We build feed and pick units for a large maker of packaging machines. It renegotiates our prices every year, and the servo axis is the dearest item that we buy. We need a 750 W AC servo motor with its own driver, delivered as a kit with two extension cables and a loose 25-pin D-sub socket and hood for our control loom. We fit 20,000 kits a year.

The motor rides on a horizontal carriage among dust and splashes and drives a belt pulley. Nothing has to be held when the power is off. The driver stands in a row in a closed cabinet and is bolted to its back wall from the front. Settings must be readable and changeable there without a computer. Our controller uses a 25-pin D-sub plug on the driver, Modbus through an RJ45 port, and a wired stop contact.

| Need | Target or limit |
|---|---|
| Output | 750 W at 3000 rpm; 2.39 N m rated, 7.17 N m peak |
| Supply | 220 V, single phase |
| Shaft load | 335 N radial at mid-key; 167.5 N axial, either way |
| Bearing life | 20,000 h at full load and speed |
| Position resolution | 0.01° or finer |
| Motor mounting | 80 mm square flange; pilot 70 h7, 3 mm high; four M6 on a 90 mm circle |
| Motor shaft | 19 h6, 32 mm long, 6 mm key, M6 end thread |
| Motor room | 165 mm behind the mounting face; 60 mm from the axis, leads apart |
| Motor mass | 3.0 kg at most |
| Driver room | 80 mm wide, 180 mm high, 195 mm deep, without plugged-in cables and their hoods |
| Protection | motor IP54, driver IP20 |
| Surrounding air | 0 to 40 °C |
| Price | 150 euros a kit, falling 3% a year |

---

**What the belt and the cabinet ask for**

1. **Bearing loads.** The pulley pulls 335 N at mid-key, 30 mm ahead of the front bearing's middle. The bearings stand 91.5 mm apart. The front one carries 335 × 121.5 / 91.5 = 445 N, the rear one 110 N. An outward pull of 167.5 N adds to the 60 N bearing preload.

2. **Heat.** The motor works at rated torque in 40 °C air, in a sealed body. The driver has perhaps 40 W to shed in a slot 80 mm wide.

**A motor short enough for the carriage**

3. **Direct drive, with one coil on each tooth.** A distributed winding needs about 20 mm of end turns at each end. Here the ends, with their insulators, take 8.3 mm. The extra 23 mm of ends would add length, copper and heat, but no torque. Twelve slots face ten magnets.

4. **Active size.** The stator has a 44 mm bore and a 38 mm stack. Rated torque asks for a shear of 2390 / (2 × π/4 × 44² × 38) = 0.021 N/mm² at the bore, which is reasonable for a closed servo motor.

5. **One-piece stator rings.** Joined segments would take more copper, but they add handling and joining to every motor. The price decides for a single ring, needle-wound through a 2 mm lane between coils. Forty turns of 0.71 mm wire put 15.8 mm² of copper into a 28 mm² coil side.

6. **Torque at the shaft.**

| | Needed | Motor gives, hot, before friction | Driver |
|---|---|---|---|
| Rated | 2.39 N m | 2.54 N m at 4.8 A | 30 A power module |
| Peak | 7.17 N m | 7.46 N m at 15 A | 21 A crest |

   Copper loss at the rating is 1.5 × 4.8² × 1.6 ohm = 55 W with cold windings, and 1.43 times that, 79 W, at 130 °C. Current density is 4.8 / 0.396 = 12 A/mm², which is high. This is the price of the short stack, which must grow if the cooling below can't be settled.

7. **Extruded housing between two cast shields.** A cast housing would need draft. At 1.5° over 106 mm that is 2.8 mm a side, more than the 2.5 mm wall at the flats. A sawn 6063 extrusion has the same outline throughout. In steel, its 128 cm³ would add 0.66 kg and take the motor past 3 kg. Its corner channels give M6 heads 0.33 mm of clearance at the closest point. Four M4 × 115 screws clamp the three pieces.

8. **Stator held by shrinkage.** The stack is 0.08 to 0.20 mm larger than its seat. At 180 °C the housing opens by 74 × 23×10⁻⁶ × 160 = 0.27 mm and drops over it. In service, aluminium outgrows steel by about 74 × 11.4×10⁻⁶ × 90 = 0.076 mm, so the loosest pair only just stays tight. A 2 mm spring pin therefore keys the stack.

9. **Rotor.** Keyed laminations sit on a 28 mm seat on a C45 shaft. They carry ten 3 mm magnets under a 0.25 mm aramid band, which leaves a 0.55 mm air gap. Two brass rings take the balancing cuts.

10. **Front bearing 6204.** With 445 N radial and 228 N axial, the equivalent load is 0.56 × 445 + 2 × 228 = 705 N. At 12.7 kN capacity this gives about 32,000 h at 3000 rpm. The slimmer 6004, at 9.4 kN, gives about 13,000 h and loses. Shoulders and circlips hold the 6204 both ways. The rear 6202 floats against a wave washer, so heat cannot jam the pair.

11. **Shaft strength.** Bending peaks in the front bearing, at 335 × 30 / 785 = 13 MPa. At the 19 mm circlip groove it is 335 × 23 / 673 = 11.4 MPa, and peak torsion 7170 / 1347 = 5 MPa. With a notch factor of 5 the groove sees 57 MPa in rotating bending, against 200 MPa or more for C45, so the standard shaft end is ample.

12. **Magnetic encoder.** An optical disc would resolve enough, but needs clean assembly and costs more. A 6 mm magnet on the shaft's tail faces a chip 1.2 mm away. With a 17-bit chip, the board resolves 0.003°. It sits on the warm rear shield, so its connectors are rated for 125 °C.

13. **Sealing and leads.** A lip seal guards the shaft. Sponge gaskets are squeezed from 1.5 to 1 mm, with solid feet that stop the screws from crushing them. The phase cores leave through a grommet just behind the stack. Each lead has a rubber bush and a crimped anchor, so a pull bears on the box wall.

**A driver that fits its slot**

14. **Two boards, stacked across the width.** One above the other on the same plate they would need 141 + 118.5 = 259.5 mm of height. Stacked on 30 mm standoffs they fit a 65 mm wide case. The bus capacitors are as tall as the standoffs and stand beside the control board's edge.

15. **The heat sink is the chassis.** An extruded sink would need bosses, earth lug and snap features added. One A380 casting has them all and replaces a sheet-metal frame, which serves the price.

16. **Fan between the fins.** The fins offer about 0.07 m². In still air at 5 W/m²K, 40 W would mean a rise of 114 K. The thermistor stops the driver at 85 °C, which leaves 45 K, so 13 W/m²K is needed. That takes moving air. Eight of the 17 fins are interrupted for a 50 mm fan, sunk so that only its guard and screws stand out. Its bought motor draws 1.2 W, against 0.42 W at the hub.

17. **Snap-on plastics.** The PC-ABS cover snaps onto the sink, and the front panel onto the cover. This saves screws at every unit. Five digits and four keys sit under a hinged lid, which stops stray presses.

**How the pieces are made**

- Flange, rear shield, heat sink: die cast, then machined at seats, holes and the flange's edges.
- Housing: extruded, sawn, bored and milled.
- Laminations: progressive dies, with interlocks that stack the pack.
- Shaft: turned, milled, ground. Balance rings and encoder hub: turned brass.
- Covers, boxes, panel, lid, tooth insulators: moulded, with slides for side openings.
- Gaskets and insulating sheet: cut on steel-rule dies.
- Boards: etched, placed and soldered.
- Bought: bearings, seal, circlips, magnets, fan, power module, capacitors, connectors, warning label, screws.

**Order of assembly**

1. Stack, line and wind the stator; solder on its connection board and phase cores.
2. Shrink on the housing, draw out the cores and fit the grommet.
3. Build and balance the rotor. Press it through the flange's bearing; add circlip and seal.
4. Guide rotor and stator together. Add wave washer, rear shield and body screws.
5. Fit encoder, cover, outlet boxes and key.
6. Lay the insulating sheet in the heat sink; screw down resistor and thermistor.
7. Solder module and bridge to the power board, then screw them to their seats through holes in it.
8. Add fan, control board, cover, labelled panel and plugs.

For service, the fan comes off with four screws from outside, once panel and cover are off and its plug is pulled. Before the panel is lifted, the mains plug must be out and the bleeder must have brought the bus capacitors to under 60 V. Braking leaves them above 310 V, but they may bear no more than 400 V. From there, with their 940 µF 20% over, the 100 kohm bleeder needs 0.1 Mohm × 1128 µF × ln(400 / 60) = 214 s. A label on the panel, between the two power plugs, therefore asks for 5 minutes. The wait has to be measured from the highest voltage that braking leaves, before release. The ribbon has slack for lifting the panel, and the motor's inner leads have a spare turn for removing cover and shield.

**Check against the brief**

| Target | Verdict |
|---|---|
| Torque, speed, 750 W | To be tested; 6% rated and 4% peak margin before friction |
| 220 V supply | Met when driving: 220 × √2 = 311 V, under the capacitors' 400 V and the module's 600 V. Not shown for braking: a chopper threshold that keeps the bus below 400 V has to be worked out |
| Shaft load | Met for strength: 57 of 200 MPa at the notched groove; the axial load puts 167.5 / 30.6 = 5.5 MPa on its wall |
| Bearing life | Met for fatigue, about 32,000 h; the grease's life in the hot motor is to be tested |
| Resolution | Met with a 17-bit chip, 0.003°; accuracy to be tested |
| Flange and shaft | Met as drawn: flange 80, pilot 69.98 × 3, four 6.5 mm holes on 90; shaft 18.994, 32 long from the mounting face, where its last 4 mm widen to 20 for the seal; key 6, thread M6 |
| Kit and connections | Met as drawn: two extension cables, loose 25-pin socket and hood; 25-pin plug, RJ45 and stop plug; two M4 wall screws, reached from the front with a tilted screwdriver; no brake |
| Motor room | Met: 147 mm long, 53.7 mm from the axis at the flange corners |
| Motor mass | Estimated 2.6 kg; to be weighed |
| Driver room | Met: 69 mm wide over the fan screws, 159 mm high with the stop plug, about 173 mm deep over the wire link |
| IP54, IP20 | To be tested |
| 40 °C air | Driver to be tested. Motor: missed without a mounting plate that cools it, at 40 + 158 = 198 °C; the class F windings allow 155 °C |
| Price | Not costed: the kit's cost and its 3% yearly fall are still to be calculated; served by one-piece laminations, the extruded housing, the magnetic encoder, the cast chassis and snap fits |

Weak spots: the winding runs hot. The body has only about 0.05 m² of surface, which at 10 W/m²K would need a rise of 79 / 0.5 = 158 K, so the machine's mounting plate must carry off much of the heat. With windings at 130 °C the body sheds at most 0.5 × 90 = 45 W, so the plate must take well over 79 − 45 = 34 W: the body stays cooler than the windings, and the iron's loss comes on top. A plate that keeps the windings below 155 °C at rated torque must be settled with the buyer, tested with the motor and written into its rating before release. The loosest shrink fit has almost no grip left when hot, while the tightest loads the housing to about 69,000 × 0.20 / 74 = 186 MPa, above the 170 MPa yield of 6063-T6. Both diameters' bands must be worked out anew before release. An inward push above the 60 N preload can move the shaft by the circlips' 0.2 mm of play: the buyer must say whether the belt bears that, or a shim must take it up. About 16 mm behind the connection board holds only leads and the shaft, so the motor is longer than its active parts need.

The model that follows doesn't show the cooling plate.

design.py (build123d, millimetres) builds the pieces and their assembly, and ends with product, the parts list, where each made piece names the folder of its shop programs. Its other words: bodies: what moves as one, the first standing still; joins: how the copies of a body hold; joints: a tree, each at 0 in the pose drawn; holds_by: the pair that keeps a setting, or hand, or load; stops: copies that meet at the end of a range; cables: drawn only; order: each copy with the way it comes from, and how far; show: about six seconds of the product at work; stands: false if it is held, hung or bolted down; mounted: what a wall, door or bench holds; beside: lies by the product; in_place: wound, tied or threaded where it sits; yearly: how many are made in a year; spec: the ratings, loads, sizes and flows of such a product; drives: what moves each axis; tools: tool points with their payload; tolerances: datums, sizes and fits that matter, by piece. Part 1 of 3:

FILE: design.py
"""750 W AC servo kit: motor with an 80 mm flange, its drive, two extension cables and a loose D-sub with its hood."""
import math

from build123d import *


# ---------------------------------------------------------------- motor
# Its frame: z runs from the flange's face to the rear, y is up.
FLANGE, FLANGE_T, FLANGE_R = 80, 8, 7
PILOT_D, PILOT_H = 69.98, 3  # IEC 80 mm servo flange: pilot 70 h7
MOUNT_CIRCLE, MOUNT_HOLE = 90, 6.5
BODY, FLAT, CHANNEL_R, LOBE_R = 79, 26, 7, 2  # across flats; half a flat; radii of the corner channels
HOUSING_END, SHIELD_END, MOTOR_END = 114, 120, 147
PINWHEEL = (22, 35)  # body and cover screws, off the axis
BODY_HOLE, BODY_POCKET, BODY_SEAT = 4.5, 8, 4.5
FRONT_BORE, STATOR_SEAT, REAR_BORE, SEAT_RELIEF = 72, 74, 74.4, (74.8, 1.5)  # the stator is shrunk in from the rear, against the step
SPIGOT_H, SPIGOT_PLAY, FRONT_SPIGOT_BORE, REAR_SPIGOT_BORE = 5, 0.06, 66, 68
FRONT_SPIGOT_D, REAR_SPIGOT_D = FRONT_BORE - SPIGOT_PLAY, REAR_BORE - SPIGOT_PLAY
LEAD_IN, BLEND, EDGE_BREAK = 0.5, 0.5, 0.3
CAST_DRAFT, CORE_DRAFT = 1.5, 3  # outside and inside
RIBS, RIB_T = 6, 2.4
FRONT_BEARING, REAR_BEARING = (20, 47, 14, 28.6), (15, 35, 11, 21.4)  # 6204 and 6202: bore, outside, width, inner ring
FRONT_BEARING_Z, REAR_BEARING_Z = 4, 97
BALL = 0.125  # a ball's radius, as a share of outside less bore
FRONT_BOSS_D, FRONT_BOSS_END, FLANGE_WEB = 55, 22, 0.5
FRONT_RELIEF_Z, SEAL_BOSS_D, SHOULDER_D = 3.5, 35, 40.4  # the bearing's outer ring stops on ribs
BORE_GROOVE_D, BORE_GROOVE_W, BORE_CLIP_T = 49.5, 1.85, 1.75  # DIN 472
SHAFT_GROOVE_D, SHAFT_GROOVE_W, SHAFT_CLIP_T = 19, 1.3, 1.2  # DIN 471
SEAL_D, SEAL_W, SEAL_Z, SEAL_STOP_D, SEAL_FIT = 30, 4, -1.5, 28.6, 0.2
REAR_BOSS_D, REAR_BOSS_START, SHIELD_WALL, SHAFT_WAY = 42, 96, 3, 17
WAVE_OD, WAVE_ID, WAVE_T, WAVE_H, WAVE_BED = 34.6, 29, 0.4, 1.7, 0.2
REAR_FLOOR = REAR_BEARING_Z + REAR_BEARING[2] + WAVE_H
ENCODER_WELL_D, COVER_RING_D, COVER_RING_H = 32, 72, 3
POST_CIRCLE, POST_D, ENCODER_BOARD_Z, ENCODER_BOARD_D, ENCODER_SOCKET_Y = 42, 6.5, 131, 50, 12
EARTH_R, EARTH_ANGLE, EARTH_Z, EARTH_BOSS_D = 27.5, 150, 104, 6.4
SHORT_THREAD, EARTH_THREAD = 6, 6.5

SHAFT_D, SHAFT_OUT, SHAFT_STEP = 18.994, 32, -4  # 19 h6
KEY_W, KEY_L, KEY_FLOOR, KEY_Z = 6, 22, 6, -19  # DIN 6885 A
END_THREAD, END_DEPTH = 6, 15
JOURNAL_FIT, KEY_FIT = 0.01, 0.03  # k5; P9
CORE_SEAT_D, COLLAR_D, COLLAR_L, NECK_D, STUB_D = 28, 31, 4, 20, 8  # the core's seat is the 6204's shoulder too
STUB_Z, SHAFT_END = 117, 124
TAB_W, TAB_FLOOR = 4, 12.8  # keyway for the rotor laminations
STACK_Z, SHEETS, SHEET_T = 31.5, 76, 0.5
STACK = SHEETS * SHEET_T
STACK_END = STACK_Z + STACK
LOCK_D, LOCK_FIT, LOCK_H, STATOR_LOCKS, ROTOR_LOCKS = 1.5, 0.02, 0.25, (35.2, 6), (16.1, 4)  # interlocks: each sheet's pegs sit in the next one's pits; radius and count
RING_D, RING_T, RING_RECESS, SEAT_PLAY = 42, 6, (34.4, 0.4), 0.04  # balance rings, bonded on like the encoder hub; the recess clears the last pegs
SLOTS, STATOR_D, STATOR_BORE = 12, 74.1, 44
STATOR_BAND, SEAT_BAND = [0, 0.09], [-0.01, 0.02]  # limits of the shrink fit's two diameters; the blanking die is made to size and wears larger
TOOTH_W, SHOE_TOP, SHOE_TIP, SLOT_MOUTH, YOKE = 6.2, 23.2, 22.8, 2.6, 32.8
STATOR_PIN, STATOR_PIN_Z, NOTCH_PLAY = (2, 4), 64.5, 0.1  # a spring pin in the housing's wall keys the stator
POLES, CORE_D, MAGNET_T, MAGNET_ARC, MAGNET_CROWN = 10, 36.4, 3, 32, 16  # ten crowned poles to twelve slots cog by 0.5% of the rated torque
BAND_T, BOND = 0.25, 0.05
MAGNET_RIB = (1.2, 1.1)  # spaces the magnets
LINER_T, LINER_OUT, LINER_PLAY, NEEDLE_LANE = 0.25, 2.5, 0.02, 2  # the liner stands out at both ends of the stack
CAP_H, CAP_R, CAP_WALL, CAP_INNER, CAP_OUTER = 3.3, 0.8, 1, (9, 6), (14, 8.3)  # tooth insulator; width and height of its two walls
COIL_LEAD_X, COIL_LEAD_R = 3, 31
PCB_T = 1.6
STAR_BOARD_D, STAR_BOARD_BORE = 67, 46  # the whole rotor passes through it
STAR_BOARD_Z = STACK_END + CAP_OUTER[1]
PHASE_ANGLES, COIL_LEAD_HOLE = (15, 75, 135), 1
PHASE_PADS = [(COIL_LEAD_R * math.cos(math.radians(a)), COIL_LEAD_R * math.sin(math.radians(a))) for a in PHASE_ANGLES]
HUB_D, HUB_L, DISC_D, DISC_T = 12, 11.7, 6, 2.5  # encoder hub and diametric magnet, 1.2 from the chip
HUB_DEPTH, HUB_VENT, HUB_CHAMFER = SHAFT_END - STUB_Z + 0.5, 4.5, 0.3

GASKET_T, GASKET_GAP = 1.5, 1  # closed-cell nitrile sponge, free and squeezed
COVER_STOP_D, BOX_STOP_D = 5.4, 4.4  # feet through the gaskets, on which the screws clamp
MOULD_DRAFT, WALL, BOX_WALL = 1, 2, 1.6
COVER_Z, GASKET_BED = SHIELD_END + GASKET_GAP, (GASKET_T - GASKET_GAP) / 2
COVER_SEAT, COVER_POCKET, COVER_BOSS_D, COVER_DRAFT = 140, 6.4, 9.4, 0.6
BOX_Y = BODY / 2 + GASKET_GAP
POWER_BOX_W, POWER_BOX_Z, POWER_EAVES, POWER_RIDGE, POWER_CROWN = 24, (48, 78), 49.5, 52.5, 4
POWER_SCREWS = [(x, z) for x in (-8, 8) for z in (58, 69)]
POWER_SEAT, POWER_LEAD_Y, POWER_LEAD_D, POWER_COLLAR_D, POWER_COLLAR_FOOT = 46.8, 46.3, 7.5, 11.2, 14
CORE_SLOT, CORE_SLOT_Z = (10.4, 5), 72.8  # behind the stack
SLEEVE_T, SLEEVE_DEPTH, SLEEVE_LIP = 0.8, 3, (0.7, 0.9)  # the grommet that lines it
ENCODER_BOX = [(14, 121.5), (-4, 121.5), (-14, 131.5), (-14, 140.5), (14, 140.5)]  # x, z
ENCODER_TOP, ENCODER_POST_TOP, ENCODER_SEAT, ENCODER_LEAD_Y, ENCODER_LEAD_D = 50, 44.5, 46, 44.7, 6
ENCODER_SCREWS, ENCODER_ENTRY, ENCODER_HOLE = [(10, 125.8), (-10, 136.4)], (-9, 126.5), (0.5, 133.2)
ENCODER_HOLE_D = 10  # passes the lead's plug
BUSH_T, BUSH_SQUEEZE, POWER_BUSH_L, ENCODER_BUSH_L = 0.7, 0.8, 4.8, 2  # the wall as fitted, and its share of the free one
ANCHOR_W, ANCHOR_T = 3.2, 0.5  # crimped on each lead behind its bush

# ---------------------------------------------------------------- drive
# Its frame: x runs from the end with the RJ45 to the end with the display, y is up, z runs from the fins' tips to the cover.
DRIVE_AT, DRIVE_TURN = (154.5, 150.5), -5.5
LENGTH, HEIGHT, DEPTH, SEAM = 150, 150, 65, 130
FIN_H, PLATE_T, FOOT_T = 17.5, 3, 4.4
PLATE_Z = FIN_H + PLATE_T
FINS, FIN_FIRST, FIN_PITCH, FIN_ROOT, FIN_DRAFT = 17, 11.7, 7.06, 3, 2.3
FIN_FULL, FIN_SETBACK, FIN_FAR, FIN_CORNER = 10, 0.75, 147, 3  # fins under the tenth are shorter, for a driver at the foot
FIN_Y = [FIN_FIRST + k * FIN_PITCH for k in range(FINS)]
GAP_Y = [y + FIN_PITCH / 2 for y in FIN_Y]
PIP_X, PIP_D = [17.8 + k * 35.2 for k in range(4)], 5
FAN, FAN_T, FAN_PITCH, FAN_AT, FAN_Z, FAN_ROOM = 50, 10, 40, (54, 79.5), 10.5, 54
FAN_SCREWS = [(FAN_AT[0] + i * FAN_PITCH / 2, FAN_AT[1] + j * FAN_PITCH / 2) for i in (-1, 1) for j in (-1, 1)]
FAN_WAY, FAN_WAY_D = (FAN_AT[0], FAN_AT[1] - FAN / 2), 8
GROMMET_BORE, GROMMET_LIP = 5.8, 0.9  # passes the fan's plug
GUARD_WIRE, GUARD_RINGS = 1.4, (16.5, 27.5, 39.5)
FOOT_SLOT_W, FOOT_SLOT_Z, FOOT_SLOT_X = 4.6, 6, 4
RIM_T, RIM_STEP, RIM_LOW, RIM_HIGH = 4.4, 80, 25.5, 21.5
TAB_Y, TAB, TAB_TIP, TAB_ROOT, TAB_SLIT = (26, 106), 13, 19, 31, 1.2
TAB_WINDOW, BARB_Z, BARB = 8, (22.3, 24.8), 0.7
PEG_ROWS, PEG_X, PEG_L, PEG_T, PEG_PLAY = (0, 6, 16, 22), (1.8, 3.6), 2.3, 1.7, 0.15  # beside each tab a rib, above these rows of vents, ends as a peg behind the rim's lip
LUG_X, LUG_Z, LUG_TOP, LUG_THREAD, LUG_SCREWS = 12.5, (14.5, 33.5), 144, 6, [(6.2, 19.4), (6.2, 28.6)]
POWER_Z, STANDOFF = 27.6, 30
CONTROL_Z = POWER_Z + PCB_T + STANDOFF
STANDOFFS = [(19, 63), (86.5, 68.5), (11, 121), (60, 121), (118.5, 121)]
BOARD_SCREWS, BOSS_D, BOSS_THREAD = [(13, 45), (109, 43), (137, 121)], 7, 6
SEAT_Z = PLATE_Z + 0.7  # milled seats
MODULE_AT, MODULE, MODULE_PITCH = (54, 88), (44.4, 22, 5.4), 39  # SDIP-25L
MODULE_ROWS = 25.23
SIGNAL_LEADS = [x - 20.75 for x in (0, 2.35, 5.95, 8.3, 10.65, 14.25, 16.6, 20.2, 22.55, 24.9, 28.5, 30.85, 34.45, 36.8, 39.15, 41.5)]
POWER_LEADS = [x - 20.75 for x in (0.25, 4.95, 9.65, 14.35, 20.85, 27.35, 32.05, 36.75, 41.45)]
MODULE_SCREWS = [(MODULE_AT[0] + i * MODULE_PITCH / 2, MODULE_AT[1]) for i in (-1, 1)]
BRIDGE_AT, BRIDGE = (96, GAP_Y[12]), (22, 18.5, 3.5)  # GBU
BRIDGE_REACH, BRIDGE_PITCH, BRIDGE_SETBACK = 12, 5.08, 2.25  # its leads, and how far its seat stays back from them
LEAD_OUT = 1  # of leads, pegs and locks behind a board
THERMISTOR_AT = (38, 65)  # on the plate beside the module
RESISTOR_AT, RESISTOR, RESISTOR_PITCH = (75, GAP_Y[1]), (80, 20, 8), 72
RESISTOR_SCREWS = [(RESISTOR_AT[0] + i * RESISTOR_PITCH / 2, RESISTOR_AT[1]) for i in (-1, 1)]
CAPACITORS, CAPACITOR = [(128, 56), (128, 93)], (35, 30)
BOARD_TOP = 143
POWER_OUTLINE = [(5, 37), (146, 37), (146, 127), (119, 127), (119, BOARD_TOP), (17, BOARD_TOP), (17, 127), (5, 127)]
CONTROL_OUTLINE = [(4.5, 45), (60, 45), (60, 57), (108, 57), (108, 113), (123, 113), (123, 130), (120, 130), (120, BOARD_TOP), (4.5, BOARD_TOP)]
SHEET_X, SHEET_Y, INSULATION_T = (5.5, 144.5), (37, 127), 0.4
STACKER_AT = (35, 51)
FAN_SOCKET, THERMISTOR_SOCKET, RESISTOR_SOCKET, RIBBON_SOCKET = (42, 41.5), (34, 41.5), (82, 122), (100, 104)
RESISTOR_SOCKET_PITCH, SIGNAL_PITCH = 7.92, 2
POLE, MAINS_X, PHASES_X, TERMINAL_Z, TERMINAL_TOP = 7.5, 92, 37.5, (22.5, 35.5), 158.5
DSUB_AXIS, DSUB_PINS_BACK, DSUB_LOCKS_BACK, DSUB_LOCK_HOLE = 6.3, 7.7, 9.12, 3.2  # right-angle D-subs: off the board, and from its edge
DSUB_Z, DSUB25_X, DSUB9_X = CONTROL_Z - DSUB_AXIS, 90.6, 47.3
DSUB = {25: (53, 47.04, 38.4), 9: (30.8, 25, 16.3)}  # IEC 60807 shells B and E: flange, hole pitch, nose
DSUB_H, DSUB_NOSE, DSUB_PITCH, DSUB_ROWS, DSUB_PROUD = 12.5, 7.9, 2.77, 2.84, 0.4
JACK_Y, JACK, STOP_Y, STOP_W, PORT_X = 105.5, (18.7, 16, 13.2), 67.6, 9, 2.6
JACK_PEGS, JACK_TABS, JACK_PINS = (8.18, 11.43, 3.25), (5.13, 15.54, 1.6), (14.53, 8.89)  # RJ45 8P8C: behind its mouth, apart, and the hole
VENTS, VENT_FIRST, VENT_PITCH, VENT_H = 24, 8.6, 4.9, 2.6
VENT_TICK, VENT_NEAR, VENT_FAR, VENT_END = (27.3, 28.8), (30.2, 42.4), (44, 59.6), (61, 62.4)
HOOK_Z, HOOK_Y, HOOK_T, HOOK_TIP = (39.5, 50), (124.2, 126.2), 1.4, 123
RECESS_X, RECESS_Z, RECESS_FLOOR = (9, 119.5), (44.6, 61.8), 145.2
LID_X, LID_Y, LID_T, DECK_Y, HINGE = 122, 141.8, 1.6, 147, (146.6, 144.6)
DECK_Z, LID_INSIDE = (FIN_H + 2.1, DEPTH - 2.1), (FIN_H + 0.1 + LID_T, DEPTH - 0.1 - LID_T)
PANEL_MID = (FIN_H + DEPTH) / 2
DETENT, NUB_D, NUB_H, NUB_SLOPE = (-1.7, 1.5), 1.5, 0.58, 0.25  # from the hinge: a nub on each side of the deck clicks into the lid's cheek, shut (4 N at its edge) and open
DISPLAY_Y, DISPLAY_X, DISPLAY, KEYS_X = 139.5, 138, (10, 37, 7.3), 127.5
KEYS_Z = [PANEL_MID + (k - 1.5) * 7.3 for k in range(4)]
DISPLAY_SCREWS = [(KEYS_X, PANEL_MID + i * 17.5) for i in (-1, 1)]
DISPLAY_BOARD = (122, 144, 20.4, 62.1)
WAIT_LABEL, WAIT_LABEL_AT = (19, 0.2, 22), (61.75, 31)  # on the panel's face, between the wells of the two power plugs

# ---------------------------------------------------------------- plugs and cables
MINI_PITCH, SHELL_LIP = 4.14, 1.5  # Mini-Universal MATE-N-LOK
SHELL_L, SHELL_W, HOOD_L, HOOD_T, HOOD_COLLAR = 30, 20.4, 39, 15, 13.4
BEAD_D, BEAD_AT, BEAD_TRAVEL = 3.8, 5.5, 3  # keeps each jack screw captive between the hood's halves
POWER_SLEEVE, LABEL = [(62, 45, 60), (71, 78, 24)], [(-152, 173, 59), (-151, 212, 89)]
POWER_TURNS = [(-91, 231, 41, 92, -52, 23), (-99, 256, 38, 105, -33, 18), (-143, 258, 59, 83, 3, 33)]  # centre, radius, heading, tilt
SIGNAL_TURNS = [(-88, 237, 52, 92, -25, 23), (-115, 239, 58, 101, -37, 29), (-114, 235, 49, 82, -27, 29)]

SPRING_WASHER_T = 0.8
GRIP = 0.06  # what a plug is wider than its socket
PITCH = {2.2: 0.8, 2.5: 0.45, 3: 0.5, 4: 0.7, 6: 1}
UP, BACK, FRONT = (0, 1, 0), (0, 0, 1), (0, 0, -1)
BASE = (Align.CENTER, Align.CENTER, Align.MIN)
CUT = Mode.SUBTRACT


# ================================================================ features
def span(middle, size):
    return middle - size / 2, middle + size / 2


def polar(r, angle):
    return r * math.cos(math.radians(angle)), r * math.sin(math.radians(angle))


def pinwheel(x, y):
    return [(x, y), (-y, x), (-x, -y), (y, -x)]


def block(x, y, z, along="z", draft=0, r=0, mode=Mode.ADD):
    """A box between the limits; along that axis it runs from its first limit to its second and narrows by the draft."""
    limits, k = (x, y, z), "xyz".index(along)
    start, end = limits[k]
    origin = [start if i == k else sum(limits[i]) / 2 for i in range(3)]
    normal = [math.copysign(1, end - start) * (i == k) for i in range(3)]
    w, h = (abs(limits[(k + i) % 3][1] - limits[(k + i) % 3][0]) for i in (1, 2))
    with BuildSketch(Plane(origin, [i == (k + 1) % 3 for i in range(3)], normal)) as face:
        RectangleRounded(w, h, r) if r else Rectangle(w, h)
    extrude(face.sketch, amount=abs(end - start), taper=draft, mode=mode)


def posts(places, d, length, way=BACK, draft=0, mode=Mode.ADD):
    """Round posts or holes, d across at their start."""
    with Locations(*[Plane(p, z_dir=way).location for p in places]):
        if draft:
            Cone(d / 2, d / 2 - length * math.tan(math.radians(draft)), length, align=BASE, mode=mode)
        else:
            Cylinder(d / 2, length, align=BASE, mode=mode)


def drill_depth(d, thread):
    """Full-diameter depth of the tap drill under a blind thread."""
    return thread + 3 * PITCH[d]


def tapped(places, d, thread, way):
    """Blind threads, with the tap drill's run-on and point."""
    core, deep = (d - PITCH[d]) / 2, drill_depth(d, thread)
    with BuildPart(mode=Mode.PRIVATE) as hole:
        turned([(0, 0), (d / 2, 0), (d / 2, thread), (core, thread), (core, deep), (0, deep + core * math.tan(math.radians(20)))])
    with Locations(*[Plane(p, z_dir=way).location for p in places]):
        add(hole.part, mode=CUT)


def turned(profile, mode=Mode.ADD):
    """A body of revolution about z through points (radius, z)."""
    with BuildSketch(Plane.XZ) as face:
        Polygon(*profile, align=None)
    revolve(face.sketch, Axis.Z, mode=mode)


def prism(points, plane, length, draft=0, r=0, mode=Mode.ADD):
    """A polygon on the plane, drawn out along its normal."""
    area = sum(a[0] * b[1] - a[1] * b[0] for a, b in zip(points, [*points[1:], points[0]]))
    with BuildSketch(plane) as face:
        Polygon(*(points if area > 0 else points[::-1]), align=None)
        if r:
            fillet(face.vertices(), r)
    extrude(face.sketch, amount=length, taper=draft, mode=mode)


def level(y):
    """The plane at that height, facing up; a point (x, z) is (z, x) on it."""
    return Plane((0, y, 0), BACK, UP)


def plan(points):
    return [(z, x) for x, z in points]


def at_z(points, z):
    return [(x, y, z) for x, y in points]


def at_y(points, y):
    return [(x, y, z) for x, z in points]


def body_outline(inset=0):
    """The motor's section: a square with a channel at each corner for the mounting screws."""
    with BuildSketch() as outline:
        Rectangle(BODY - 2 * inset, BODY - 2 * inset)
        with Locations(*pinwheel(FLAT + BODY / 4, FLAT + BODY / 4)):
            RectangleRounded(BODY / 2 + 2 * inset, BODY / 2 + 2 * inset, CHANNEL_R + inset, mode=CUT)
        if not inset:
            fillet([v for v in outline.vertices() if max(abs(v.X), abs(v.Y)) > BODY / 2 - 0.01], LOBE_R)
    return outline.sketch


def drafted_body(start, end, angle, inset=0):
    """The motor's section from one z to another, narrowing by the draft."""
    with BuildPart(mode=Mode.PRIVATE) as body:
        extrude(Plane.XY.offset(start) * body_outline(inset), amount=end - start)
        draft(body.faces().filter_by(Plane.XY, reverse=True), Plane.XY.offset(start), angle)
    return body.part


def screw_pockets(screws, width, top, floor, draft):
    """Pockets for screw heads, open to the nearest flat; width holds at the floor."""
    wide = width + 2 * abs(top - floor) * math.tan(math.radians(draft))
    for x, y in screws:
        out = Vector(math.copysign(1, x), 0) if abs(x) > abs(y) else Vector(0, math.copysign(1, y))
        with BuildSketch(Plane(Vector(x, y, top) + out * 5, out, (0, 0, floor - top))) as mouth:
            SlotCenterToCenter(10, wide)
        extrude(mouth.sketch, amount=abs(top - floor), taper=draft, mode=CUT)


def ribs(inner, outer, foot, top, first=0):
    with BuildPart(mode=Mode.PRIVATE) as rib:
        block((inner, outer), span(0, RIB_T + 1), (foot, top), draft=CORE_DRAFT)
    with PolarLocations(0, RIBS, first):
        add(rib.part)


def blend(axis, at, r=BLEND):
    """Rounds the inside corners that lie at that height."""
    fillet([e for e in edges().filter_by_position(axis, at - 0.01, at + 0.01) if e.is_interior], r)


def lean(height, draft):
    return height * math.tan(math.radians(draft))


BODY_SCREWS, COVER_SCREWS = pinwheel(-PINWHEEL[0], PINWHEEL[1]), pinwheel(*PINWHEEL)
MOUNT_HOLES = pinwheel(*polar(MOUNT_CIRCLE / 2, 45))
ENCODER_POSTS = [polar(POST_CIRCLE / 2, 30 + 120 * k) for k in range(3)]
EARTH_AT = polar(EARTH_R, EARTH_ANGLE)
ENTRY_WAY = (math.sqrt(0.5), 0, math.sqrt(0.5))


# ================================================================ motor: made pieces
def front_boss_cast(z):
    """Radius of the bearing boss as cast; its end is turned to give the chuck a true grip."""
    return FRONT_BOSS_D / 2 + 0.3 + lean(FRONT_BOSS_END - z, CAST_DRAFT)


def front_flange_core(stock=0):
    """Cored out behind the pilot and in front of the bearing, with ribs to the boss"""
    top, floor, wall = FLANGE_T + SPIGOT_H, FRONT_BEARING_Z + stock, FRONT_BEARING[1] / 2 - 1
    posts([(0, 0, top)], FRONT_SPIGOT_BORE, top - FLANGE_WEB, FRONT, CORE_DRAFT + 0.5, CUT)
    turned([(0, FLANGE_WEB), (front_boss_cast(FLANGE_WEB), FLANGE_WEB), (front_boss_cast(top), top), (0, top)])
    ribs(FRONT_BOSS_D / 2 - 2, FRONT_SPIGOT_BORE / 2 + 1.5, FLANGE_WEB, top - 2)
    turned([(0, top), (0, FRONT_RELIEF_Z), (SEAL_BOSS_D / 2, FRONT_RELIEF_Z), (SEAL_BOSS_D / 2 + 0.4, FLANGE_WEB), (wall - 0.45, FLANGE_WEB), (wall, FRONT_BEARING_Z), (wall, top)], CUT)
    ribs(SEAL_BOSS_D / 2 - 1, wall + 1.5, FLANGE_WEB, FRONT_RELIEF_Z - 0.5)
    with PolarLocations(0, RIBS):
        with Locations(((SHOULDER_D / 2 + wall + 0.5) / 2, 0, FRONT_RELIEF_Z - 0.5)):
            Box(wall + 0.5 - SHOULDER_D / 2, RIB_T + 0.3, floor - FRONT_RELIEF_Z + 0.5, align=BASE)
    blend(Axis.Z, FLANGE_WEB)


def make_front_flange():
    c, bore, boss, clip = LEAD_IN, FRONT_BEARING[1] / 2, FRONT_BOSS_D / 2, FRONT_BEARING_Z + FRONT_BEARING[2]
    top = FLANGE_T + SPIGOT_H
    with BuildPart() as flange:
        block(span(0, FLANGE), span(0, FLANGE), (FLANGE_T, 0), draft=CAST_DRAFT, r=FLANGE_R)
        turned([(0, -PILOT_H), (PILOT_D / 2 - c, -PILOT_H), (PILOT_D / 2, c - PILOT_H), (PILOT_D / 2, FLANGE_T), (FRONT_SPIGOT_D / 2, FLANGE_T),
                (FRONT_SPIGOT_D / 2, top - c), (FRONT_SPIGOT_D / 2 - c, top), (0, top)])
        front_flange_core()
        turned([(0, top), (front_boss_cast(top), top), (boss, top + 1), (boss, FRONT_BOSS_END), (0, FRONT_BOSS_END)])
        turned([(0, -PILOT_H), (SEAL_D / 2 + c, -PILOT_H), (SEAL_D / 2, c - PILOT_H), (SEAL_D / 2, SEAL_Z + SEAL_W), (SEAL_STOP_D / 2, SEAL_Z + SEAL_W),
                (SEAL_STOP_D / 2, FRONT_BEARING_Z), (bore, FRONT_BEARING_Z),
                (bore, clip), (BORE_GROOVE_D / 2, clip), (BORE_GROOVE_D / 2, clip + BORE_GROOVE_W), (bore, clip + BORE_GROOVE_W),
                (bore, FRONT_BOSS_END - c), (bore + c, FRONT_BOSS_END), (0, FRONT_BOSS_END)], CUT)
        screw_pockets(BODY_SCREWS, BODY_POCKET, 0, BODY_SEAT, CORE_DRAFT)
        posts(at_z(BODY_SCREWS, 0), BODY_HOLE, FLANGE_T, mode=CUT)
        posts(at_z(MOUNT_HOLES, 0), MOUNT_HOLE, FLANGE_T, mode=CUT)
        for z in (0, FLANGE_T):  # rim and mounting holes are broken on both faces
            face = flange.faces().filter_by(Plane.XY).filter_by_position(Axis.Z, z - 0.01, z + 0.01).sort_by(SortBy.AREA)[-1]
            mouths = [e for e in face.edges().filter_by(GeomType.CIRCLE) if abs(e.radius - MOUNT_HOLE / 2) < 0.01]
            chamfer([*face.outer_wire().edges(), *mouths], EDGE_BREAK)
    return flange.part


def core_slot(y, length, grow=0, mode=Mode.ADD):
    """The outline of the slot for the cores, from that height upward."""
    with BuildSketch(level(y)) as outline:
        with Locations((CORE_SLOT_Z, 0)):
            SlotOverall(CORE_SLOT[0] + 2 * grow, CORE_SLOT[1] + 2 * grow, rotation=90)
    extrude(outline.sketch, amount=length, mode=mode)


def make_housing():
    c, front, seat, rear, relief = LEAD_IN, FRONT_BORE / 2, STATOR_SEAT / 2, REAR_BORE / 2, SEAT_RELIEF[0] / 2
    with BuildPart() as housing:
        extrude(Plane.XY.offset(FLANGE_T) * body_outline(), amount=HOUSING_END - FLANGE_T)
        turned([(0, FLANGE_T), (front + c, FLANGE_T), (front, FLANGE_T + c), (front, STACK_Z), (relief, STACK_Z), (relief, STACK_Z + SEAT_RELIEF[1]), (seat, STACK_Z + SEAT_RELIEF[1]),
                (seat, STACK_END), (rear, STACK_END + 1), (rear, HOUSING_END - c), (rear + c, HOUSING_END), (0, HOUSING_END)], CUT)
        posts(at_z(BODY_SCREWS, FLANGE_T), BODY_HOLE, HOUSING_END, mode=CUT)
        core_slot(BODY / 2 - 6, 6, mode=CUT)
        posts([(0, BODY / 2, STATOR_PIN_Z)], STATOR_PIN[0], 6, (0, -1, 0), mode=CUT)
        posts(at_y(POWER_SCREWS, BODY / 2), 2.5, 6, (0, -1, 0), mode=CUT)  # M2.5
    return housing.part


def rear_shield_blank():
    """Without its bearing seat and threads."""
    c, boss, nose = LEAD_IN, REAR_BOSS_D / 2, HOUSING_END - SPIGOT_H
    web, well, ring = SHIELD_END - SHIELD_WALL, REAR_FLOOR + SHIELD_WALL, COVER_RING_D / 2
    with BuildPart() as shield:
        add(drafted_body(HOUSING_END, SHIELD_END, CAST_DRAFT))
        turned([(0, nose), (REAR_SPIGOT_D / 2 - c, nose), (REAR_SPIGOT_D / 2, nose + c), (REAR_SPIGOT_D / 2, HOUSING_END), (0, HOUSING_END)])
        posts([(0, 0, nose)], REAR_SPIGOT_BORE, web - nose, BACK, CORE_DRAFT + 0.5, CUT)
        turned([(0, REAR_BOSS_START), (boss, REAR_BOSS_START), (boss + lean(web - REAR_BOSS_START, CAST_DRAFT), web), (0, web)])
        blend(Axis.Z, web)
        ribs(boss - 1.5, REAR_SPIGOT_BORE / 2 + 1.5, web, nose + 1, EARTH_ANGLE)
        posts([(*EARTH_AT, web)], EARTH_BOSS_D + 2 * lean(web - EARTH_Z, 2), web - EARTH_Z, FRONT, 2)
        turned([(ring - 2.4, SHIELD_END), (ring, SHIELD_END), (ring - 0.3, SHIELD_END + COVER_RING_H), (ring - 2.1, SHIELD_END + COVER_RING_H)])
        posts(at_z(ENCODER_POSTS, SHIELD_END), POST_D + 0.8, ENCODER_BOARD_Z - SHIELD_END, BACK, 2)
        posts([(0, 0, SHIELD_END)], ENCODER_WELL_D, SHIELD_END - well, FRONT, CORE_DRAFT + 1, CUT)
        blend(Axis.Z, SHIELD_END)
    return shield.part


def make_rear_shield():
    c, bore, well = LEAD_IN, REAR_BEARING[1] / 2, REAR_FLOOR + SHIELD_WALL
    with BuildPart() as shield:
        add(rear_shield_blank())
        turned([(0, REAR_BOSS_START), (bore + c, REAR_BOSS_START), (bore, REAR_BOSS_START + c), (bore, REAR_FLOOR), (SHAFT_WAY / 2, REAR_FLOOR),
                (SHAFT_WAY / 2, well), (0, well)], CUT)
        posts(at_z(BODY_SCREWS, HOUSING_END), 4, SHIELD_END - HOUSING_END, mode=CUT)  # M4
        posts(at_z(COVER_SCREWS, HOUSING_END), 3, SHIELD_END - HOUSING_END, mode=CUT)  # M3
        tapped(at_z(ENCODER_POSTS, ENCODER_BOARD_Z), 3, SHORT_THREAD, FRONT)
        tapped([(*EARTH_AT, EARTH_Z)], 3, EARTH_THREAD, BACK)
    return shield.part


COLLAR_Z = STACK_END + RING_T
SEAT_START = FRONT_BEARING_Z + FRONT_BEARING[2]
TAB_END = STACK_END + TAB_W / 2 + 0.5


def shaft_profile():
    """Radius and z, from the output end to the encoder end."""
    c, front, rear = LEAD_IN, (FRONT_BEARING[0] + JOURNAL_FIT) / 2, (REAR_BEARING[0] + JOURNAL_FIT) / 2
    groove, seat, tail = FRONT_BEARING_Z - SHAFT_GROOVE_W, CORE_SEAT_D / 2, REAR_BEARING_Z + REAR_BEARING[2] + 1
    return [(SHAFT_D / 2 - c, -SHAFT_OUT), (SHAFT_D / 2, c - SHAFT_OUT), (SHAFT_D / 2, SHAFT_STEP), (front, SHAFT_STEP + 1), (front, groove),
            (SHAFT_GROOVE_D / 2, groove), (SHAFT_GROOVE_D / 2, FRONT_BEARING_Z), (front, FRONT_BEARING_Z), (front, SEAT_START), (seat - c, SEAT_START),
            (seat, SEAT_START + c), (seat, COLLAR_Z), (COLLAR_D / 2, COLLAR_Z), (COLLAR_D / 2, COLLAR_Z + COLLAR_L), (NECK_D / 2, COLLAR_Z + 2 * COLLAR_L),
            (NECK_D / 2, REAR_BEARING_Z), (rear, REAR_BEARING_Z), (rear, tail), (HUB_D / 2, tail + 3), (HUB_D / 2, STUB_Z), (STUB_D / 2, STUB_Z),
            (STUB_D / 2, SHAFT_END - c), (STUB_D / 2 - c, SHAFT_END)]


def make_shaft():
    with BuildPart() as shaft:
        turned([(0, -SHAFT_OUT), *shaft_profile(), (0, SHAFT_END)])
        tapped([(0, 0, -SHAFT_OUT)], END_THREAD, END_DEPTH, BACK)
        with BuildSketch(level(KEY_FLOOR)):
            with Locations((KEY_Z, 0)):
                SlotOverall(KEY_L, KEY_W - KEY_FIT)
        extrude(amount=KEY_W, mode=CUT)
        with BuildSketch(level(TAB_FLOOR)):
            with Locations(((SEAT_START - TAB_W + TAB_END) / 2, 0)):
                SlotOverall(TAB_END - SEAT_START + TAB_W, TAB_W)
        extrude(amount=TAB_W, mode=CUT)
    return shaft.part


def slot_points(inset=0):
    """The stator slot that lies along +y: up one tooth's flank, across the floor and down the other."""
    half = 180 / SLOTS
    side = [(-TOOTH_W / 2 - inset, SHOE_TOP + inset), (-TOOTH_W / 2 - inset, YOKE - inset)]  # on the tooth to its right
    right = [tuple(Vector(p).rotate(Axis.Z, -half))[:2] for p in side]
    return [*right, (0, (YOKE - inset) / math.cos(math.radians(half))), *[(-x, y) for x, y in right[::-1]]]


def slot_outline():
    mouth = [(SLOT_MOUTH / 2, STATOR_BORE / 2 - 1), (SLOT_MOUTH / 2, SHOE_TIP)]
    return [*mouth, *slot_points(), *[(-x, y) for x, y in mouth[::-1]]]


def lock_places(r, count):
    return [polar(r, k * 360 / count) for k in range(count)]


def interlocks(r, count):
    """Half-sheared: a pit in front, a peg behind."""
    posts(at_z(lock_places(r, count), SHEET_T), LOCK_D + LOCK_FIT, LOCK_H)
    posts(at_z(lock_places(r, count), 0), LOCK_D, LOCK_H, mode=CUT)


NOTCH_W, NOTCH_FLOOR = STATOR_PIN[0] + NOTCH_PLAY, BODY / 2 - STATOR_PIN[1] - NOTCH_PLAY


def make_stator_lamination():
    with BuildPart() as lamination:
        with BuildSketch():
            Circle(STATOR_D / 2)
            Circle(STATOR_BORE / 2, mode=CUT)
            with PolarLocations(0, SLOTS, 180 / SLOTS):
                Polygon(*slot_outline(), align=None, mode=CUT)
            with Locations((0, NOTCH_FLOOR)):
                Rectangle(NOTCH_W, STATOR_PIN[1], align=(Align.CENTER, Align.MIN), mode=CUT)
        extrude(amount=SHEET_T)
        interlocks(*STATOR_LOCKS)
    return lamination.part


def make_rotor_lamination():
    with BuildPart() as lamination:
        with BuildSketch():
            Circle(CORE_D / 2)
            with PolarLocations(CORE_D / 2, POLES, 180 / POLES):
                Rectangle(*MAGNET_RIB)
            Circle(CORE_SEAT_D / 2 + BOND, mode=CUT)
            with Locations((0, TAB_FLOOR + 0.2)):
                Rectangle(TAB_W - 2 * BOND, 3, align=(Align.CENTER, Align.MIN))  # the key
        extrude(amount=SHEET_T)
        interlocks(*ROTOR_LOCKS)
    return lamination.part


def make_balance_ring():
    r, c, recess, deep = (CORE_SEAT_D + SEAT_PLAY) / 2, LEAD_IN, RING_RECESS[0] / 2, RING_RECESS[1]
    with BuildPart() as ring:
        turned([(r + c, deep), (recess, deep), (recess + deep, 0), (RING_D / 2 - c, 0), (RING_D / 2, c), (RING_D / 2, RING_T - c), (RING_D / 2 - c, RING_T), (r + c, RING_T),
                (r, RING_T - c), (r, deep + c)])
    return ring.part


def make_tooth_insulator():
    """Caps one end of a tooth, between the ends of two liners: z = 0 lies on the stack, the tooth runs along y."""
    with BuildPart() as cap:
        block(span(0, TOOTH_W), (SHOE_TOP - 0.3, YOKE + 0.3), (0, CAP_H))
        fillet(cap.edges().filter_by(Axis.Y).group_by(Axis.Z)[-1], CAP_R)
        for y, (wide, high) in (((SHOE_TOP - CAP_WALL, SHOE_TOP), CAP_INNER), ((YOKE, YOKE + CAP_WALL), CAP_OUTER)):
            block(span(0, wide), y, (0, high), draft=0.5)  # walls that keep the end turns; the outer ones carry the connection board
        block(span(0, TOOTH_W - 2 * CAP_WALL), (SHOE_TOP, YOKE), (0, CAP_H - CAP_WALL), draft=MOULD_DRAFT, r=0.5, mode=CUT)
    return cap.part


def make_connection_board():
    with BuildPart() as board:
        Cylinder(STAR_BOARD_D / 2, PCB_T, align=BASE)
        Cylinder(STAR_BOARD_BORE / 2, PCB_T, align=BASE, mode=CUT)
        with PolarLocations(COIL_LEAD_R, SLOTS):
            with Locations((0, -COIL_LEAD_X), (0, COIL_LEAD_X)):
                Cylinder(COIL_LEAD_HOLE / 2, PCB_T, align=BASE, mode=CUT)
        posts(at_z(PHASE_PADS, 0), 1.25, PCB_T, mode=CUT)
    return board.part


def make_encoder_hub():
    r, c, vent = (STUB_D + SEAT_PLAY) / 2, HUB_CHAMFER, HUB_VENT / 2
    with BuildPart() as hub:
        turned([(r + c, 0), (HUB_D / 2 - c, 0), (HUB_D / 2, c), (HUB_D / 2, HUB_L - c), (HUB_D / 2 - c, HUB_L), (DISC_D / 2 + BOND, HUB_L),
                (DISC_D / 2 + BOND, HUB_L - DISC_T), (vent, HUB_L - DISC_T), (vent, HUB_DEPTH), (r, HUB_DEPTH), (r, c)])
    return hub.part


def make_encoder_board():
    with BuildPart() as board:
        Cylinder(ENCODER_BOARD_D / 2, PCB_T, align=BASE)
        posts(at_z(ENCODER_POSTS, 0), 3.2, PCB_T, mode=CUT)
    return board.part


def cover_pockets(grow=0):
    """Room for the cover screws' heads, open to the corner of each lobe."""
    with BuildPart(mode=Mode.PRIVATE) as pocket:
        block(*[(v - COVER_POCKET / 2 - grow, v + 10) for v in PINWHEEL], (MOTOR_END, COVER_SEAT), draft=MOULD_DRAFT, r=COVER_POCKET / 2)
    return [pocket.part.rotate(Axis.Z, 90 * k) for k in range(4)]


def make_rear_cover():
    high = MOTOR_END - COVER_Z
    with BuildPart() as cover:
        add(drafted_body(COVER_Z, MOTOR_END, COVER_DRAFT))
        chamfer(cover.faces().sort_by(Axis.Z)[-1].edges(), 1)
        add(drafted_body(COVER_Z, MOTOR_END - WALL, COVER_DRAFT, WALL), mode=CUT)
        posts(at_z([(x - math.copysign(0.6, x), y - math.copysign(0.6, y)) for x, y in COVER_SCREWS], MOTOR_END - WALL), COVER_BOSS_D, high - WALL, FRONT, 0.5)
        add(cover_pockets(), mode=CUT)
        posts(at_z(COVER_SCREWS, COVER_Z), COVER_STOP_D, GASKET_GAP, FRONT, CORE_DRAFT)
        posts(at_z(COVER_SCREWS, SHIELD_END), 3.6, COVER_SEAT - SHIELD_END, BACK, 0.5, CUT)
        prism(plan(ENCODER_BOX), level(BODY / 2 - 1), 1)  # level seat for the outlet box
        posts(at_y(ENCODER_SCREWS, BODY / 2), 4.6, ENCODER_POST_TOP - BODY / 2, UP, MOULD_DRAFT)
        posts(at_y(ENCODER_SCREWS, ENCODER_POST_TOP), 1.8, 5.8, (0, -1, 0), 0.5, CUT)
        posts(at_y([ENCODER_HOLE], BODY / 2), ENCODER_HOLE_D, 3, (0, -1, 0), MOULD_DRAFT, CUT)
        blend(Axis.Z, MOTOR_END - WALL)
    return cover.part


def make_cover_gasket():
    with BuildPart() as gasket:
        with BuildSketch():
            add(body_outline())
            Circle(COVER_RING_D / 2 + BLEND, mode=CUT)
            with Locations(*COVER_SCREWS):
                Circle(COVER_STOP_D / 2 + 0.1, mode=CUT)
        extrude(amount=GASKET_T)
    return gasket.part


def roof(inset):
    """The power box's gable, across its length."""
    slope = (POWER_RIDGE - POWER_EAVES) / (POWER_BOX_W / 2 - POWER_CROWN)
    low = POWER_RIDGE - inset - slope * (POWER_BOX_W - POWER_CROWN)
    return [(-POWER_BOX_W, 0), (POWER_BOX_W, 0), (POWER_BOX_W, low), (POWER_CROWN, POWER_RIDGE - inset), (-POWER_CROWN, POWER_RIDGE - inset), (-POWER_BOX_W, low)]


def power_box_body(inset):
    with BuildPart(mode=Mode.PRIVATE) as solid:
        block(span(0, POWER_BOX_W - 2 * inset), (BOX_Y, POWER_RIDGE), (POWER_BOX_Z[0] + inset, POWER_BOX_Z[1] - inset), "y", MOULD_DRAFT, r=2.4 - inset)
        prism(roof(inset), Plane.XY, MOTOR_END, mode=Mode.INTERSECT)
    return solid.part


def make_power_box():
    front = POWER_BOX_Z[0]
    with BuildPart() as box:
        add(power_box_body(0))
        add(power_box_body(BOX_WALL), mode=CUT)
        posts(at_y(POWER_SCREWS, POWER_RIDGE), 7.4, POWER_RIDGE - POWER_SEAT + BOX_WALL, (0, -1, 0), MOULD_DRAFT)
        posts(at_y(POWER_SCREWS, POWER_SEAT - BOX_WALL), 6.4, POWER_SEAT - BOX_WALL - BOX_Y, (0, -1, 0), MOULD_DRAFT)
        prism(roof(0), Plane.XY, MOTOR_END, mode=Mode.INTERSECT)
        with BuildSketch(Plane((0, POWER_LEAD_Y, front + 1), (-1, 0, 0), FRONT)) as arch:  # round the lead
            Trapezoid(POWER_COLLAR_FOOT, POWER_COLLAR_D, 82)
            fillet(arch.vertices().group_by(Axis.Y)[-1], 4.5)
        extrude(amount=3, taper=MOULD_DRAFT)
        posts([(0, POWER_LEAD_Y, front - 2)], POWER_LEAD_D + 2 * BUSH_T, 4.2, BACK, 0.5, CUT)
        posts(at_y(POWER_SCREWS, POWER_RIDGE), 5.1, POWER_RIDGE - POWER_SEAT, (0, -1, 0), MOULD_DRAFT, CUT)
        posts(at_y(POWER_SCREWS, BOX_Y), BOX_STOP_D, GASKET_GAP, (0, -1, 0), CORE_DRAFT)
        posts(at_y(POWER_SCREWS, BODY / 2), 2.9, POWER_SEAT - BODY / 2, UP, 0.5, CUT)
    return box.part


def make_power_gasket():
    with BuildPart() as gasket:
        block(span(0, POWER_BOX_W), (0, GASKET_T), POWER_BOX_Z, "y", r=2.4)
        core_slot(0, GASKET_T, SLEEVE_LIP[0] + 0.1, CUT)
        posts(at_y(POWER_SCREWS, 0), BOX_STOP_D + 0.2, GASKET_T, UP, mode=CUT)
    return gasket.part


def encoder_box_outline(y, inset):
    with BuildSketch(level(y)) as outline:
        Polygon(*plan(ENCODER_BOX), align=None)
        fillet(outline.vertices(), 2.6)
        if inset:
            offset(amount=-inset)
    return Sketch([f if f.normal_at().Y > 0 else -f for f in outline.sketch.faces()])


def make_encoder_box():
    ceiling = ENCODER_TOP - BOX_WALL
    with BuildPart() as box:
        extrude(encoder_box_outline(BOX_Y, 0), amount=ENCODER_TOP - BOX_Y, taper=MOULD_DRAFT)
        chamfer(box.faces().sort_by(Axis.Y)[-1].edges(), 0.6)
        with BuildSketch(Plane((ENCODER_ENTRY[0], ENCODER_TOP, ENCODER_ENTRY[1]), ENTRY_WAY, (-1, 0, 1))):  # the edge over the lead is rounded further
            with BuildLine():
                ThreePointArc((0, -1.5), (1.1, -0.5), (3.2, 0.1))
                Polyline((3.2, 0.1), (0, 0.1), (0, -1.5))
            make_face()
        extrude(amount=12, both=True, mode=CUT)
        extrude(encoder_box_outline(BOX_Y, BOX_WALL), amount=ceiling - BOX_Y, taper=MOULD_DRAFT, mode=CUT)
        posts(at_y(ENCODER_SCREWS, ceiling), 6.8, ceiling - ENCODER_POST_TOP, (0, -1, 0), MOULD_DRAFT)
        blend(Axis.Y, ceiling)
        posts(at_y(ENCODER_SCREWS, BOX_Y), 4.9, ENCODER_POST_TOP - BOX_Y, UP, MOULD_DRAFT, CUT)  # takes the cover's posts
        posts(at_y(ENCODER_SCREWS, ENCODER_TOP), 4.7, ENCODER_TOP - ENCODER_SEAT, (0, -1, 0), MOULD_DRAFT, CUT)
        posts(at_y(ENCODER_SCREWS, ENCODER_POST_TOP), 2.4, ENCODER_SEAT - ENCODER_POST_TOP, UP, mode=CUT)
        posts([(ENCODER_ENTRY[0], ENCODER_LEAD_Y, ENCODER_ENTRY[1])], ENCODER_LEAD_D + BUSH_T, 2.4, ENTRY_WAY, mode=CUT)
    return box.part


def make_encoder_gasket():
    with BuildPart() as gasket:
        extrude(encoder_box_outline(0, 0), amount=GASKET_T)
        posts(at_y(ENCODER_SCREWS, 0), 4.7, GASKET_T, UP, mode=CUT)
        posts(at_y([ENCODER_HOLE], 0), ENCODER_HOLE_D, GASKET_T, UP, mode=CUT)
    return gasket.part


# ================================================================ motor: bought pieces
LINED = LINER_PLAY + LINER_T
COIL_IN, COIL_OUT, COIL_CORE = SHOE_TOP + LINED, YOKE - LINED, TOOTH_W / 2 + LINED


def coil_half_width(y):
    """As far as the lane that the winding needle needs between two coils."""
    return y * math.tan(math.pi / SLOTS) - NEEDLE_LANE / 2 / math.cos(math.pi / SLOTS)


def make_coil():
    """40 turns of 0.71 wire, needle-wound tight on the liners of one tooth, about the middle of the stack; both ends stand out to the board."""
    long = STACK + 2 * CAP_H
    with BuildPart() as coil:
        for y in (COIL_IN, COIL_OUT):
            build = coil_half_width(y) - COIL_CORE
            with BuildSketch(level(y)):
                RectangleRounded(long + 2 * build, 2 * coil_half_width(y), CAP_R + build)
        loft()
        block(span(0, 2 * COIL_CORE), (COIL_IN, COIL_OUT), span(0, long), "y", r=CAP_R, mode=CUT)
        posts([(x, COIL_LEAD_R, long / 2 + 1) for x in (-COIL_LEAD_X, COIL_LEAD_X)], 0.8, CAP_OUTER[1] + PCB_T - CAP_H)
    return coil.part


def liner_points(inset):
    """Round the slot; each edge runs on under its coil and up the needle's lane."""
    half, x = math.pi / SLOTS, NEEDLE_LANE / 2 - LINED - LINER_PLAY + inset
    flap = [(x, YOKE + 0.5), (x, (SHOE_TOP + inset - x * math.sin(half)) / math.cos(half))]
    return [*flap, *slot_points(inset), *[(-a, b) for a, b in flap[::-1]]]


def make_slot_liner():
    """After winding, its two flaps are tucked in between the coils and part the phases."""
    with BuildPart() as liner:
        prism([*liner_points(LINER_PLAY), *liner_points(LINED)[::-1]], Plane.XY, STACK + 2 * LINER_OUT)
    return liner.part


CROWN_AT = CORE_D / 2 + MAGNET_T - MAGNET_CROWN


def make_magnet():
    with BuildPart() as magnet:
        with BuildSketch():
            Polygon((0, 0), polar(CORE_D, -MAGNET_ARC / 2), polar(CORE_D, MAGNET_ARC / 2), align=None)
            with Locations((CROWN_AT, 0)):
                Circle(MAGNET_CROWN, mode=Mode.INTERSECT)
            Circle(CORE_D / 2 + 0.02, mode=CUT)
        extrude(amount=STACK)
    return magnet.part


def make_magnet_band():
    """Drawn tight from crown to crown."""
    with BuildPart() as band:
        for r, mode in ((MAGNET_CROWN + BAND_T, Mode.ADD), (MAGNET_CROWN, CUT)):
            with BuildSketch():
                RegularPolygon(CROWN_AT, POLES)
                offset(amount=r)
            extrude(amount=STACK, mode=mode)
    return band.part


def make_spring_pin(d, length):
    """ISO 8752, sprung in its hole."""
    with BuildPart() as pin:
        add(make_rod(d + GRIP, length))
        Cylinder(0.3 * d, length, align=BASE, mode=CUT)
        block((0, d), span(0, 0.15 * d), (0, length), mode=CUT)
    return pin.part


def make_core_grommet():
    """Lines the housing's slot and reaches past its inner edge; the lip lies under the outlet box."""
    with BuildPart() as grommet:
        core_slot(BODY / 2 - SLEEVE_DEPTH, SLEEVE_DEPTH, GRIP)
        core_slot(BODY / 2, SLEEVE_LIP[1], SLEEVE_LIP[0])
        core_slot(BODY / 2 - SLEEVE_DEPTH, SLEEVE_DEPTH + SLEEVE_LIP[1], -SLEEVE_T, CUT)
    return grommet.part


def make_tube(bore, wall, length):
    with BuildPart() as tube:
        Cylinder(bore / 2 + wall, length, align=BASE)
        Cylinder(bore / 2, length, align=BASE, mode=CUT)
    return tube.part


def make_inner_ring(bore, outside, width, ring):
    with BuildPart() as inner:
        Cylinder(ring / 2, width, align=BASE)
        Cylinder(bore / 2, width, align=BASE, mode=CUT)
        with Locations((0, 0, width / 2)):
            Torus((bore + outside) / 4, (outside - bore) * BALL + 0.02, mode=CUT)  # raceway
    return inner.part


def make_outer_ring(bore, outside, width, ring):
    """With its balls and shields."""
    r, land, inner = outside / 2, outside / 2 - (ring - bore) * 0.4, ring / 2 + 0.3
    with BuildPart() as outer:
        turned([(inner, 0.3), (land, 0.3), (land, 0), (r, 0), (r, width), (land, width), (land, width - 0.3), (inner, width - 0.3)])
        with Locations((0, 0, width / 2)):
            Torus((bore + outside) / 4, (outside - bore) * BALL)
    return outer.part

def make_circlip(groove, width, thick, lug):
    """DIN 472 if width and lug are negative, else DIN 471."""
    r = groove / 2
    with BuildPart() as clip:
        with BuildSketch():
            Circle(max(r, r + 0.8 * width))
            Circle(min(r, r + 0.8 * width), mode=CUT)
            with PolarLocations(r + lug / 2, 2, 255, 60):
                Circle(abs(lug) / 2 - 0.05)
                Circle(abs(lug) / 5, mode=CUT)
            Rectangle(r / 8, 2 * r, align=(Align.CENTER, Align.MAX), mode=CUT)
        extrude(amount=thick)
    return clip.part


def make_wave_washer():
    rise = (WAVE_H + WAVE_BED - WAVE_T) / 2
    edges = [Edge.make_spline([(*polar(d / 2, a), rise + rise * math.cos(math.radians(3 * a))) for a in range(0, 360, 10)], periodic=True) for d in (WAVE_ID, WAVE_OD)]
    with BuildPart() as washer:
        extrude(Face.make_surface_from_curves(*edges), amount=WAVE_T, dir=BACK)
    return washer.part


def make_shaft_seal():
    r, out = FRONT_BEARING[0] / 2, (SEAL_D + SEAL_FIT) / 2
    with BuildPart() as seal:
        turned([(out - 0.4, 0), (out, 0.5), (out, SEAL_W), (out - 1.5, SEAL_W), (out - 1.5, 1.4), (r + 1.8, 1.4), (r + 1.8, SEAL_W - 0.3), (r + 1.1, SEAL_W - 0.3),
                (r, SEAL_W - 1.2), (r + 1, 1.3), (r, 0.5), (r, 0.2), (r + 1, 0)])
    return seal.part


def make_key():
    with BuildPart() as key:
        with BuildSketch():
            SlotOverall(KEY_L, KEY_W)
        extrude(amount=KEY_W)
        chamfer(key.edges().group_by(Axis.Z)[0] + key.edges().group_by(Axis.Z)[-1], 0.3)
    return key.part


def make_rod(d, length):
    with BuildPart() as rod:
        Cylinder(d / 2, length, align=BASE)
        chamfer(rod.edges().filter_by(GeomType.CIRCLE), 0.2)
    return rod.part


def make_grooved_pin(d, length, grooved):
    """ISO 8745: three ridges stand up beside the grooves, over the length that is driven in."""
    with BuildPart() as pin:
        add(make_rod(d, length))
        with BuildSketch(Plane.XY.offset(LEAD_IN)):
            with PolarLocations(0.43 * d, 3):
                Circle(0.11 * d)
        extrude(amount=grooved - LEAD_IN)
    return pin.part


def make_screw(d, length, head, high, socket=0):
    """Socket head if the key's size is given, else a pan head with a cross."""
    with BuildPart() as screw:
        crown = [(head / 2, 0.9 * high), (head / 2 - 0.1 * high, high)] if socket and high >= d else [(head / 2, 0.45 * high), (0.42 * head, 0.8 * high), (0.28 * head, high)]
        turned([(0, -length), (0.38 * d, -length), (d / 2, 0.12 * d - length), (d / 2, 0), (head / 2, 0), *crown, (0, high)])
        with BuildSketch(Plane.XY.offset(high)):
            if socket:
                RegularPolygon(socket / 2, 6, major_radius=False)
            else:
                Rectangle(0.5 * head, 0.13 * head)
                Rectangle(0.13 * head, 0.5 * head)
        extrude(amount=-0.55 * high, mode=CUT)
    return screw.part


def make_ring_terminal(hole):
    with BuildPart() as terminal:
        with BuildSketch():
            Circle(hole / 2 + 1.25)
            Rectangle(7, 2.8, align=(Align.MIN, Align.CENTER))
            Circle(hole / 2, mode=CUT)
        extrude(amount=0.75)
        posts([(6, 0, 1.65)], 3.3, 7, (1, 0, 0))
        posts([(7.5, 0, 1.65)], 1.8, 5.5, (1, 0, 0), mode=CUT)
    return terminal.part


def make_anchor(lead):
    """A one-ear clamp; when the lead is pulled, the ear bears on the wall beside the bush."""
    r = lead / 2
    with BuildPart() as anchor:
        Cylinder(r + ANCHOR_T, ANCHOR_W, align=BASE)
        block((r - 0.5, r + 3), span(0, 3.6), (0, ANCHOR_W), r=0.8)
        Cylinder(r, ANCHOR_W, align=BASE, mode=CUT)
        block((r + ANCHOR_T, r + 3 - ANCHOR_T), span(0, 3.6 - 2 * ANCHOR_T), (0, ANCHOR_W), r=0.3, mode=CUT)
    return anchor.part


def make_spring_washer():
    """DIN 127 B for M3, pressed flat."""
    with BuildPart() as washer:
        add(make_tube(3.6, 1.3, SPRING_WASHER_T))
        with Locations(Pos(3.1, 0, SPRING_WASHER_T / 2) * Rot(30, 0, 0)):
            Box(3.1, 0.25, 4 * SPRING_WASHER_T, mode=CUT)
    return washer.part


def make_socket(w, t, high):
    """A shrouded, keyed wire-to-board header, open toward +z."""
    with BuildPart() as socket:
        block(span(0, w), span(0, t), (0, high))
        block(span(0, w - 1.4), span(0, t - 1.4), (1.5, high), mode=CUT)
        block(span(0, 1.4), (0, t), (2.5, high), mode=CUT)
    return socket.part


def make_wire_plug(w, t, high):
    with BuildPart() as plug:
        block(span(0, w - 1.4 + GRIP), span(0, t - 1.4), (1.5, high + 1.5))
        block(span(0, 1.2), (0, t / 2), (3, high + 1.5))  # key
        block(span(0, w - 0.4), span(0, t - 1.4), (high + 0.5, high + 1.5))  # grip
    return plug.part


# ================================================================ drive: made pieces
def fin_runs(k):
    """Where fin k starts and ends; those behind the fan are in two lengths."""
    back = FIN_SETBACK * max(FIN_FULL - k, 0)
    if abs(FIN_Y[k] - FAN_AT[1]) < FAN_ROOM / 2:
        return [(back, FAN_AT[0] - FAN_ROOM / 2), (FAN_AT[0] + FAN_ROOM / 2, FIN_FAR - back)]
    return [(back, FIN_FAR - back)]


def make_fin(start, end, y):
    run = lean(FIN_H, FIN_DRAFT)
    with BuildPart(mode=Mode.PRIVATE) as fin:
        block((start, end), span(y, FIN_ROOT), (FIN_H, 0), draft=FIN_DRAFT)
        tips = fin.edges().filter_by(Axis.Y).group_by(Axis.Z)[0]
        fillet([e for e in tips if abs(abs(e.center().X - FAN_AT[0]) - FAN_ROOM / 2) > 2 * run], FIN_CORNER)
        with BuildSketch(Plane((start + BLEND, y, FIN_H), (0, -1, 0), (1, 0, 0))) as root:
            Trapezoid(FIN_ROOT, 2 * BLEND, 90 - FIN_DRAFT, align=(Align.CENTER, Align.MIN))
            Rectangle(FIN_ROOT + 3 * BLEND, BLEND, align=(Align.CENTER, Align.MAX))
            fillet([v for v in root.vertices() if abs(v.Y) < 0.01 and abs(v.X) < FIN_ROOT / 2 + 0.01], BLEND)
        extrude(amount=end - start - 2 * BLEND)
        if y < FIN_Y[-1]:
            posts([(x, y, FIN_H) for x in PIP_X if start < x < end], PIP_D, FIN_H, FRONT, CAST_DRAFT)  # where the ejector pins bear
    return fin.part


def both_ends(x):
    return [x, (LENGTH - x[1], LENGTH - x[0])]
